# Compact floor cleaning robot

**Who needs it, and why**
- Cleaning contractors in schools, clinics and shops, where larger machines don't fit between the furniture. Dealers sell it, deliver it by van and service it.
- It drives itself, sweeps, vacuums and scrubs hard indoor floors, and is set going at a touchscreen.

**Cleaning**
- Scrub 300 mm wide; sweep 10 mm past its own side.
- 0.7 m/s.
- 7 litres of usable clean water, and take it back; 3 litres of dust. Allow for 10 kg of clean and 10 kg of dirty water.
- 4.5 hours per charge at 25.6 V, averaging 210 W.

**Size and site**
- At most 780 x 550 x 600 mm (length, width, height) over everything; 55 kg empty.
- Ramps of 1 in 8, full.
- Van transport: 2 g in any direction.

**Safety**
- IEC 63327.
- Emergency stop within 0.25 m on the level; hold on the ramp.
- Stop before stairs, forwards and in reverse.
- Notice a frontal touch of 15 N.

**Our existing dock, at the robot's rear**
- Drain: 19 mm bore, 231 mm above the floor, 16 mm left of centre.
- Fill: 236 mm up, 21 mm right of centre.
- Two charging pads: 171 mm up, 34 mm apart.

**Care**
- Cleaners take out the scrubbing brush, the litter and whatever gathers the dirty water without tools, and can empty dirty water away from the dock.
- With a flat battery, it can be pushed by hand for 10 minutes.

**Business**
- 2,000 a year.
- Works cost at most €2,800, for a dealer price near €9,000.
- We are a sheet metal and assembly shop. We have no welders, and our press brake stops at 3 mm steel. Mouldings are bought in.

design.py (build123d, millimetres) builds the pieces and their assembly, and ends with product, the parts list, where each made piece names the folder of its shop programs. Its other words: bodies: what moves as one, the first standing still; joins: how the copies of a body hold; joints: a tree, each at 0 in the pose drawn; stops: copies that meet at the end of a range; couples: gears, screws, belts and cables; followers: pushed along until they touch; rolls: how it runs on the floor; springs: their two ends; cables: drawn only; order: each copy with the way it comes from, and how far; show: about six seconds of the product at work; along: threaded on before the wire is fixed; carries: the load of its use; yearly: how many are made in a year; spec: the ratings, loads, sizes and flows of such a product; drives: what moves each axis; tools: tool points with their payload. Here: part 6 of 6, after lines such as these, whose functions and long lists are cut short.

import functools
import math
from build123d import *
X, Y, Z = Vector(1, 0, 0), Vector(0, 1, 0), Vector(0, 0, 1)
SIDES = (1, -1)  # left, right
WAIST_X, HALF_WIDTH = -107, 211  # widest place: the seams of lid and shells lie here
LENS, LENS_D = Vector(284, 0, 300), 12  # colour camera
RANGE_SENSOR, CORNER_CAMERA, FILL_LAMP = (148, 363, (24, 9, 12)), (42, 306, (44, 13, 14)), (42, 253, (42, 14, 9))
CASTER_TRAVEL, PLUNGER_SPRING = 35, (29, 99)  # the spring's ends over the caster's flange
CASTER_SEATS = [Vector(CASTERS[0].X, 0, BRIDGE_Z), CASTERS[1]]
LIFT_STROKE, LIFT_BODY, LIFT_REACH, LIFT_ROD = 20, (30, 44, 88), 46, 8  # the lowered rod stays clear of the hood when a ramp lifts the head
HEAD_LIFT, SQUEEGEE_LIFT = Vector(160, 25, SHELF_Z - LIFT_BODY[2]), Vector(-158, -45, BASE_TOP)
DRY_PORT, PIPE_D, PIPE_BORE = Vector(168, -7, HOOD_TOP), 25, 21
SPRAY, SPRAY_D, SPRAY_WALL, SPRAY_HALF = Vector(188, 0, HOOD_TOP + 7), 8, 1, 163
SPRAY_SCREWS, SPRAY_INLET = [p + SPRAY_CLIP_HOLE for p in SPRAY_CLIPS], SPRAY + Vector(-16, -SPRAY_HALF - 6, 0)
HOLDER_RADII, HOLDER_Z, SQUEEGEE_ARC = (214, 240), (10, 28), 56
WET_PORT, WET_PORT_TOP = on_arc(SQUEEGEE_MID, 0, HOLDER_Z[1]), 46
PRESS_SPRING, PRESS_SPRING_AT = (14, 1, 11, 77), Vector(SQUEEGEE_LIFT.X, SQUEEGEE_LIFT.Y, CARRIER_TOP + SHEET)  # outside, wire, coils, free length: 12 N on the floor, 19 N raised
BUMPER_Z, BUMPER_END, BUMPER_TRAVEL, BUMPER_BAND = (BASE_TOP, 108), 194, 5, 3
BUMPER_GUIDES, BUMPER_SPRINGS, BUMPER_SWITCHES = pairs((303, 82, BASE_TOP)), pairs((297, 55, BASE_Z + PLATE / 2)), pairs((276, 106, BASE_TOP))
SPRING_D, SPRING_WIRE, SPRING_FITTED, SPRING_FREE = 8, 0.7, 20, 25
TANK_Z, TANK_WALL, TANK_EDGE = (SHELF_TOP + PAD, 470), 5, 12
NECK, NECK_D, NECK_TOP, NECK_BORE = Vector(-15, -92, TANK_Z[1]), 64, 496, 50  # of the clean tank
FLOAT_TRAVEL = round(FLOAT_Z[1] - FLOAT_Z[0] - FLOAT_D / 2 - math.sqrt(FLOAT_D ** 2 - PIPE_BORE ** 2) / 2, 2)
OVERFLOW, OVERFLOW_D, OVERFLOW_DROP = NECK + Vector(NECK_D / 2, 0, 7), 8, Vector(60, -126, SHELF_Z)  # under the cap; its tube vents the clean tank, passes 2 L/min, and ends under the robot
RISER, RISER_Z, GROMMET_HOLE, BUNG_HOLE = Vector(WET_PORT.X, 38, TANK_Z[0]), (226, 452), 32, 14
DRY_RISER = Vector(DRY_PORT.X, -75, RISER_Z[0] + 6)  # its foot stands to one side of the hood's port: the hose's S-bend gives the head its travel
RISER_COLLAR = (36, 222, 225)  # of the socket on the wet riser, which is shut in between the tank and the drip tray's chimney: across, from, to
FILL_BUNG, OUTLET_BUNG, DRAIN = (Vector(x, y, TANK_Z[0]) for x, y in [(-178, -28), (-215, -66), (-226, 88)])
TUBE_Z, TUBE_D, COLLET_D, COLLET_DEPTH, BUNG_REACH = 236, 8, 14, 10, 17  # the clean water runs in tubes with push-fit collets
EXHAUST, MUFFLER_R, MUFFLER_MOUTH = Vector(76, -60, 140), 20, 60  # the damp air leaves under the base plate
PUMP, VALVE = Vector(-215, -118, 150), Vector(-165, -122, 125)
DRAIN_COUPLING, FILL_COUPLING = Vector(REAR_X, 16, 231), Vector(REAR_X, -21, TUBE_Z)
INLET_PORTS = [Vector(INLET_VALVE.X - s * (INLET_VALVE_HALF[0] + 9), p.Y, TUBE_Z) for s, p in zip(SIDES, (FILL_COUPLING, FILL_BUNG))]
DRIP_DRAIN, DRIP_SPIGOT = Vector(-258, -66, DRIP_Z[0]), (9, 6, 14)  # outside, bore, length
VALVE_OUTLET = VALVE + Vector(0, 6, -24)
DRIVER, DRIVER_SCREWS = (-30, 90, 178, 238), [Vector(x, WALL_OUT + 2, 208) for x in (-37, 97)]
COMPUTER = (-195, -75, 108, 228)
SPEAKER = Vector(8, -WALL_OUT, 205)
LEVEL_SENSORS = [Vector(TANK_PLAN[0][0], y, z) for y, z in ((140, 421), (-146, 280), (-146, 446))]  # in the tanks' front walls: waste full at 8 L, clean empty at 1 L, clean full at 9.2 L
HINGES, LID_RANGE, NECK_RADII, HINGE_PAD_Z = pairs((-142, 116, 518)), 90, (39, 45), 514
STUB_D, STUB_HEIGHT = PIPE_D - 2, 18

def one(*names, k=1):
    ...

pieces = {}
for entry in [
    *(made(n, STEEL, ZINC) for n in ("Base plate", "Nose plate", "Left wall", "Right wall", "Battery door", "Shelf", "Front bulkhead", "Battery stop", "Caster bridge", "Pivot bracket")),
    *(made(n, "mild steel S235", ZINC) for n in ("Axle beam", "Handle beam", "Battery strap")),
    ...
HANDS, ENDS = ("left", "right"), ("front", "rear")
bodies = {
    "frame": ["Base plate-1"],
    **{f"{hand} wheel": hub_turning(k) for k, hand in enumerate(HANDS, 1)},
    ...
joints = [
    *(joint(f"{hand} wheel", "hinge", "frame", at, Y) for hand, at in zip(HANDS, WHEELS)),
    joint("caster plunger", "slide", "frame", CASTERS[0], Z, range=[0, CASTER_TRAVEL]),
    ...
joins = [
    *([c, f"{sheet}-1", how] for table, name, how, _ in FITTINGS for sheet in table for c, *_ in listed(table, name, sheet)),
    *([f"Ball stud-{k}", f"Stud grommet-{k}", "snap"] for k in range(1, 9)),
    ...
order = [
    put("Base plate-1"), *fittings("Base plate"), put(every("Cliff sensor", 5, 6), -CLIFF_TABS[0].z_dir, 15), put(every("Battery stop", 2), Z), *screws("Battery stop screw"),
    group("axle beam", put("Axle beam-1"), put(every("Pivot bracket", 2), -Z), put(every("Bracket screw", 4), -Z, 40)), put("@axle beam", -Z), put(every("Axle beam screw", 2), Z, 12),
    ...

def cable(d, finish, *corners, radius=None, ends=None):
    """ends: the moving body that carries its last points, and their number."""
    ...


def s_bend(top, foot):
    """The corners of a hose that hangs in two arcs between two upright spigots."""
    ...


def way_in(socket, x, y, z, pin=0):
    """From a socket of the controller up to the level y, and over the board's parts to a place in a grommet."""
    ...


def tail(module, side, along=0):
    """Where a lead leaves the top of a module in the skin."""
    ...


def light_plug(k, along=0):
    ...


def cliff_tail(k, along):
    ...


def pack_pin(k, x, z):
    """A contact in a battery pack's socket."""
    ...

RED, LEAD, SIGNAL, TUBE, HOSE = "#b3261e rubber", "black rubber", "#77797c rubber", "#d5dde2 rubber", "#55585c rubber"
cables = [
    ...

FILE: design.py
    cable(2.8, SIGNAL, *way_in("roller", -234, 166.5, 198), (-234, 123, 198), (-210, 123, 198), (-210, 123, 243), (75, 123, 243), (75, 66, 243), (75, 66, 126), (156, 66, 126), (156, 76, 126), ends=("head", 3)),  # roller motor control
    cable(2.8, SIGNAL, *way_in("fan", -222, 163, 207), (-222, 126, 207), (-222, 126, 240), (57, 126, 240), (57, -93, 240), (57, -93, 150), (99, -93, 150), (99, -93, 159)),  # fan control
    cable(2.8, SIGNAL, *way_in("wheel bus", -237, 163, 201), (-237, 126, 201), (-237, 126, 183), (-204, 126, 183), (-204, 126, 228), (60, 126, 228), (60, 126, 189), (117, 126, 189), (117, 153, 189), (99, 153, 189), (99, 153, 231), (DRIVER[1], 153, 231)),  # CAN to wheel driver
    cable(2.8, SIGNAL, *way_in("computer bus", -231, 170, 207), (-231, 126, 207), (-231, 126, 246), (-258, 126, 246), (-258, -153, 246), (-207, -153, 246), (-207, -153, 147), (COMPUTER[0], -153, 147)),  # CAN to computer
    cable(3.5, LEAD, *way_in("computer", -237, 166.5, 171), (-237, -129, 171), (-261, -129, 171), (-261, -129, 222), (-261, -153, 222), (COMPUTER[0], -153, 222)),  # computer supply
    cable(2.8, SIGNAL, pack_pin(0, -15.5, 143), (-114, -126, 219), (-258, -126, 219), (-258, -126, 201), (-258, -153, 201), (COMPUTER[0], -153, 201)),  # battery data
    cable(2.8, LEAD, *way_in("screen", -231, 166.5, 174), (-231, 126, 174), (-258, 126, 174), (-258, 144, 174), (-258, 144, 477), (-219, 144, 477), (-219, 12, 477), (-219, 12, 510.3)),  # screen supply
    cable(4.5, SIGNAL, (COMPUTER[0], -162, 210), (-231, -162, 210), (-231, -96, 210), (-285, -96, 210), (-285, -96, 477), (-219, -96, 477), (-219, -12, 477), (-219, -12, 510.3)),
    cable(2.8, LEAD, *way_in("scanner", -234, 163, 168), (-234, 111, 168), (-234, 111, 201), (-234, 132, 201), (-234, 132, 240), (75, 132, 240), (75, 69, 240), (246, 69, 240), (246, 32, 240)),  # scanner supply
    cable(2.8, SIGNAL, (COMPUTER[1], -153, 165), (-60, -153, 165), (-60, -171, 165), (-60, -171, 240), (-60, -147, 240), (204, -147, 240), (204, -42, 240), (246, -42, 240), (246, -32, 240)),  # scanner data
    cable(3.5, SIGNAL, (COMPUTER[1], -165, 183), (-60, -165, 183), (-60, -165, 240), (135, -165, 240), (135, -165, 216), (135, -126, 216), (135, -126, 258), (216, -126, 258), (216, -96, 258), (216, -96, 399), (216, -30, 399), (216, -30, 413.5)),  # depth camera
    cable(2.8, SIGNAL, (COMPUTER[1], -165, 201), (-66, -165, 201), (-66, -165, 243), (-66, -147, 243), (213, -147, 243), (213, -129, 243), (213, -129, 264), (213, 0, 264), (213, 0, 300), LENS - X * 17),  # colour camera
    cable(2.8, SIGNAL, (COMPUTER[1], -153, 174), (-63, -153, 174), (-63, -171, 174), (-63, -171, 235), (-63, -147, 235), (192, -147, 235), (208, -136, 235), (208, -136, 264), (197.1, -136, 264), (197.1, 90, 264), (197.1, 90, 324), (197.1, 139.1, 324), tail(CORNER_CAMERA, 1)),  # left corner camera
    cable(2.8, SIGNAL, (COMPUTER[1], -153, 192), (-66, -153, 192), (-66, -171, 192), (-66, -171, 240), (153, -171, 240), (153, -171, 258), (153, -139.1, 258), (153, -139.1, 324), (197.1, -139.1, 324), tail(CORNER_CAMERA, -1)),  # right corner camera
    cable(3.5, LEAD, (SPEAKER.X - 25, -153, 219), (COMPUTER[1], -153, 219)),  # loudspeaker, two cores
    cable(2.8, LEAD, *way_in("lamps", -225, 163, 201), (-225, 126, 201), (-207, 126, 201), (-207, 126, 234), (63, 126, 234), (63, 126, 201), (141, 126, 201), (141, 126, 270), (141, 148.5, 270), (201.3, 148.5, 270), tail(FILL_LAMP, 1, 10)),  # left lamp
    cable(2.8, LEAD, tail(FILL_LAMP, 1, -10), (218.3, 138, 270), (218.3, -93, 270), (189, -93, 270), (189, -143.2, 270), (209.8, -143.2, 270), tail(FILL_LAMP, -1)),  # on to the right lamp
    cable(2.8, LEAD, *way_in("lights", -225, 163, 174), (-225, 123, 174), (-225, 123, 192), (-261, 123, 192), (-261, 141, 192), (-261, 141, 497.6), (-261, 123, 497.6), (-241.7, 123, 497.6), light_plug(0, -2)),  # left light strip
    cable(2.8, LEAD, light_plug(0, 2), (-238.8, 120, 497.6), (-261, 120, 497.6), (-261, -126, 497.6), (-240.3, -126, 497.6), light_plug(1)),  # on to the right light strip
    cable(3.5, SIGNAL, *way_in("nose sensors", -228, 170, 213), (-228, 120, 213), (-228, 120, 246), (81, 120, 246), (81, 96, 246), (177, 96, 246), (177, 126, 246), (177, 126, 150), (210, 126, 150), (210, 126, 108), (210, 168, 108), (206, 198, 99), cliff_tail(2, 6)),  # cliff sensor ahead of the left tyre
    cable(2.8, SIGNAL, cliff_tail(2, -6), (194, 198, 96), (213, 198, 96), (213, 156, 96), (284, 156, 96), (284, 138, 96), cliff_tail(0, -6)),  # on to the left front cliff sensor
    cable(2.8, SIGNAL, cliff_tail(0, 6), (296, 138, 96), (296, 114, 96), (283, 114, 96), BUMPER_SWITCHES[0] + Vector(7, 8, 11)),  # on to the left bumper switch
    cable(2.8, SIGNAL, BUMPER_SWITCHES[0] + Vector(7, -8, 11), (283, 98, 102), (283, -98, 102), BUMPER_SWITCHES[1] + Vector(7, 8, 11)),  # on to the right bumper switch
    cable(2.8, SIGNAL, BUMPER_SWITCHES[1] + Vector(7, -8, 11), (283, -114, 96), (296, -114, 96), (296, -138, 96), cliff_tail(1, 6)),  # on to the right front cliff sensor
    cable(2.8, SIGNAL, cliff_tail(1, -6), (284, -138, 96), (284, -156, 96), (225, -156, 96), (225, -198, 96), (206, -198, 96), cliff_tail(3, 6)),  # on to the cliff sensor ahead of the right tyre
    cable(3.5, SIGNAL, *way_in("body sensors", -225, 166.5, 210), (-225, 114, 210), (-225, 114, 138), (-248, 114, 138), (-248, 114, 99), cliff_tail(4, 6)),  # left rear cliff sensor
    cable(2.8, SIGNAL, cliff_tail(4, -6), (-248, 102, 99), (-258, 102, 126), (-258, 102, 195), (-279.5, 102, 195), (-279.5, 120, 195), (-279.5, 120, 255), (-279.5, 93, 255), (-279.5, 93, 378), (-279.5, 115.1, 378), tail(RANGE_SENSOR, 1, -6)),  # on to the left rear sensor
    cable(2.8, SIGNAL, tail(RANGE_SENSOR, 1, 6), (-285.3, 104.6, 474), (-285.3, -104.6, 474), tail(RANGE_SENSOR, -1, -6)),  # on to the right rear sensor
    cable(2.8, SIGNAL, tail(RANGE_SENSOR, -1, 6), (-279.5, -115.1, 378), (-279.5, -93, 378), (-279.5, -93, 258), (-279.5, -120, 258), (-279.5, -120, 240), (-258, -120, 240), (-258, -102, 240), (-258, -102, 126), (-248, -102, 99), cliff_tail(5, 6)),  # on to the right rear cliff sensor
    cable(2.8, SIGNAL, cliff_tail(5, -6), (-248, -114, 99), (-258, -114, 126), (-258, -114, 228), (-258, -147, 228), (-258, -147, 246), (-201, -147, 246), (-201, -180, 246), (60, -180, 246), (60, -180, 195), (71, -180, 195)),  # on to the right wall sensor
    cable(2.8, SIGNAL, (95, -180, 195), (132, -180, 195), (132, -180, 213), (132, -132, 213), (132, -132, 243), (132, 129, 243), (132, 129, 213), (132, 180, 213), (132, 180, 195), (95, 180, 195)),  # on to the left wall sensor
    cable(2.8, SIGNAL, *way_in("tank sensors", -237, 163, 207), (-237, 129, 207), (-237, 129, 225), (-45, 129, 225), (-45, 129, 246), (84, 129, 246), (84, 108, 246), (132, 108, 246), (132, 126, 246), (132, 126, 264), (132, 147, 264), (63, 147, 264), (63, 147, 421), LEVEL_SENSORS[0] + Vector(5, 7, 0)),  # waste level sensor
    cable(2.8, SIGNAL, LEVEL_SENSORS[0] + Vector(5, -8, 0), (69, 132, 421), (69, 132, 261), (51, 132, 261), (51, -141, 261), (69, -141, 261), (69, -141, 280), LEVEL_SENSORS[1] + Vector(5, 5, 0)),  # on to the clean tank's empty sensor
    cable(2.8, SIGNAL, LEVEL_SENSORS[1] + Vector(5, -7, 0), (63, -153, 280), (63, -153, 446), LEVEL_SENSORS[2] + Vector(5, -7, 0)),  # on to its full sensor
    cable(28, HOSE, (RISER.X, RISER.Y, RISER_COLLAR[1] - 4), (RISER.X, RISER.Y, 178), (WET_PORT.X, 0, 104), WET_PORT + Z * (WET_PORT_TOP - HOLDER_Z[1] - 2), radius=90, ends=("squeegee", 2)),  # wet suction hose
    cable(28, HOSE, *s_bend(DRY_RISER + Z * 2, DRY_PORT + Z * (STUB_HEIGHT - 2)), radius=84, ends=("head", 1)),  # dry suction hose
    cable(TUBE_D, TUBE, FILL_COUPLING + X * (20 - COLLET_DEPTH), INLET_PORTS[0] + X * COLLET_DEPTH),  # fill coupling to inlet valve
    cable(TUBE_D, TUBE, INLET_PORTS[1] - X * COLLET_DEPTH, (FILL_BUNG.X - BUNG_REACH + COLLET_DEPTH, FILL_BUNG.Y, TUBE_Z)),  # inlet valve to tank
    cable(TUBE_D, TUBE, (OUTLET_BUNG.X, OUTLET_BUNG.Y - BUNG_REACH + COLLET_DEPTH, TUBE_Z), (PUMP.X, PUMP.Y + 6, TUBE_Z), PUMP + Vector(0, 6, 44)),  # tank to pump
    cable(6, TUBE, PUMP + Vector(26, 0, 22), (VALVE.X, VALVE.Y, PUMP.Z + 22), VALVE + Z * 24),  # pump to valve
    cable(6, TUBE, VALVE_OUTLET, (VALVE_OUTLET.X, VALVE_OUTLET.Y, 63), (-120, -90, 63), (82, -90, 63), (100, -90, 116), (142, -90, 94), (142, SPRAY_INLET.Y, SPRAY.Z), SPRAY_INLET, radius=18, ends=("head", 5)),  # valve to spray bar
    cable(12, TUBE, DRIP_DRAIN - Z * DRIP_SPIGOT[2], (DRIP_DRAIN.X, DRIP_DRAIN.Y, 64)),  # drain of the drip tray, pushed over its spigot
    cable(TUBE_D, TUBE, OVERFLOW + X * 3, (46, NECK.Y, OVERFLOW.Z), (OVERFLOW_DROP.X, OVERFLOW_DROP.Y, OVERFLOW.Z), (OVERFLOW_DROP.X, OVERFLOW_DROP.Y, 150), (89, -130, 110), (89, -130, 62), radius=24),  # overflow and vent of the clean tank
]

product = {
    "name": "Autonomous floor cleaning robot (sweeps, vacuums, scrubs)",
    "yearly": 2000,
    "pieces": pieces,
    "bodies": bodies,
    "joins": joins,
    "joints": joints,
    "stops": [{"joint": "bumper", "at": at, "between": ["Bumper-1", other]} for at, other in ((0, "Guide spacer-1"), (BUMPER_TRAVEL, "Nose plate-1"))]
    + [{"joint": "float", "at": at, "between": one("Float ball", "Float valve")} for at in (0, FLOAT_TRAVEL)]
    + [{"joint": "lid", "at": LID_RANGE, "between": ["Hinge arm-1", "Hinge foot-1"]}],
    "couples": [{"follows": "roller motor", "drive": "roller", "between": ["Motor pulley-1", "Roller pulley-1"], "belt": "Belt-1"}],
    "followers": [{"joint": "head", "between": ["Head yoke-1", "Lift washer-1"], "toward": -1}, {"joint": "squeegee", "between": ["Squeegee arm-1", "Lift washer-2"], "toward": -1}],
    "springs": [{"copy": f"Bumper spring-{k}", "from": ["frame", list(p)], "to": ["bumper", list(p + X * SPRING_FITTED)]} for k, p in enumerate(BUMPER_SPRINGS, 1)]
    + [{"copy": "Front caster spring-1", "from": ["caster plunger", list(CASTER_SEATS[0] + Z * PLUNGER_SPRING[0])], "to": ["frame", list(CASTER_SEATS[0] + Z * PLUNGER_SPRING[1])]},
       {"copy": "Squeegee spring-1", "from": ["squeegee", list(PRESS_SPRING_AT)], "to": ["frame", list(SQUEEGEE_LIFT)]}],
    "rolls": {"along": [1, 0, 0], "wheels": [[f"{hand} wheel", f"Tyre-{k}"] for k, hand in enumerate(HANDS, 1)] + [[f"{end} caster wheel", f"{end.title()} caster wheel-1"] for end in ENDS]},
    "drives": [
        *({"joint": f"{hand} wheel", "by": one("Hub stator", "Hub magnets", k=k), "rated": 5.5, "peak": 12, "speed": 560, "brake": True} for k, hand in enumerate(HANDS, 1)),
        *({"joint": f"{hand} side brush", "by": one("Brush motor", "Brush motor shaft", k=k), "rated": 0.4, "peak": 1, "speed": 900, "brake": False} for k, hand in enumerate(HANDS, 1)),
        {"joint": "roller", "by": one("Roller motor", "Roller motor shaft"), "rated": 0.6, "peak": 1.2, "speed": 9000, "brake": False},
        *({"joint": f"{tool} lift", "by": one("Lift actuator", "Lift rod", k=k), "rated": 200, "peak": 250, "speed": 10, "brake": True} for k, tool in enumerate(("head", "squeegee"), 1)),  # the self-locking screw is the brake
    ],
    "tools": [{"on": f"{name} tank-1", "at": [WAIST_X, -s * NECK.Y, TANK_Z[0]], "payload_kg": 10} for name, s in zip(("Waste", "Clean"), SIDES)],
    "cables": cables,
    "order": order,
    "carries": [{"on": ["Clean tank-1"], "newtons": 100}, {"on": ["Waste tank-1"], "newtons": 100}],
    "show": [
        {"move": {"lid": LID_RANGE, "head lift": LIFT_STROKE, "squeegee lift": LIFT_STROKE}, "seconds": 1.2},
        {"move": {"lid": 0}, "seconds": 0.8},
        {"move": {"head lift": 0, "squeegee lift": 0, "roll": 60}, "seconds": 1},
        {"light": True, "move": {"roll": 700, "roller": 2880, "left side brush": 1440, "right side brush": 1440}, "seconds": 3, "steady": True},
        {"move": {"bumper": BUMPER_TRAVEL}, "seconds": 0.3},
        {"move": {"bumper": 0, "roll": 640}, "seconds": 0.5},
    ],
    "spec": {"size": [None, 440, None], "grams": 48000, "volts": 25.6, "watts": 210, "run_hours": 4.5,  # the width is taken without the side brushes' tufts
             "flows": [{"of": "air", "in": [RISER.X, RISER.Y, RISER_Z[0] + 5], "out": [EXHAUST.X, EXHAUST.Y, MUFFLER_MOUTH + 5], "open": {"float": 0}, "shut": {"float": FLOAT_TRAVEL}, "bore": 18}]},
}
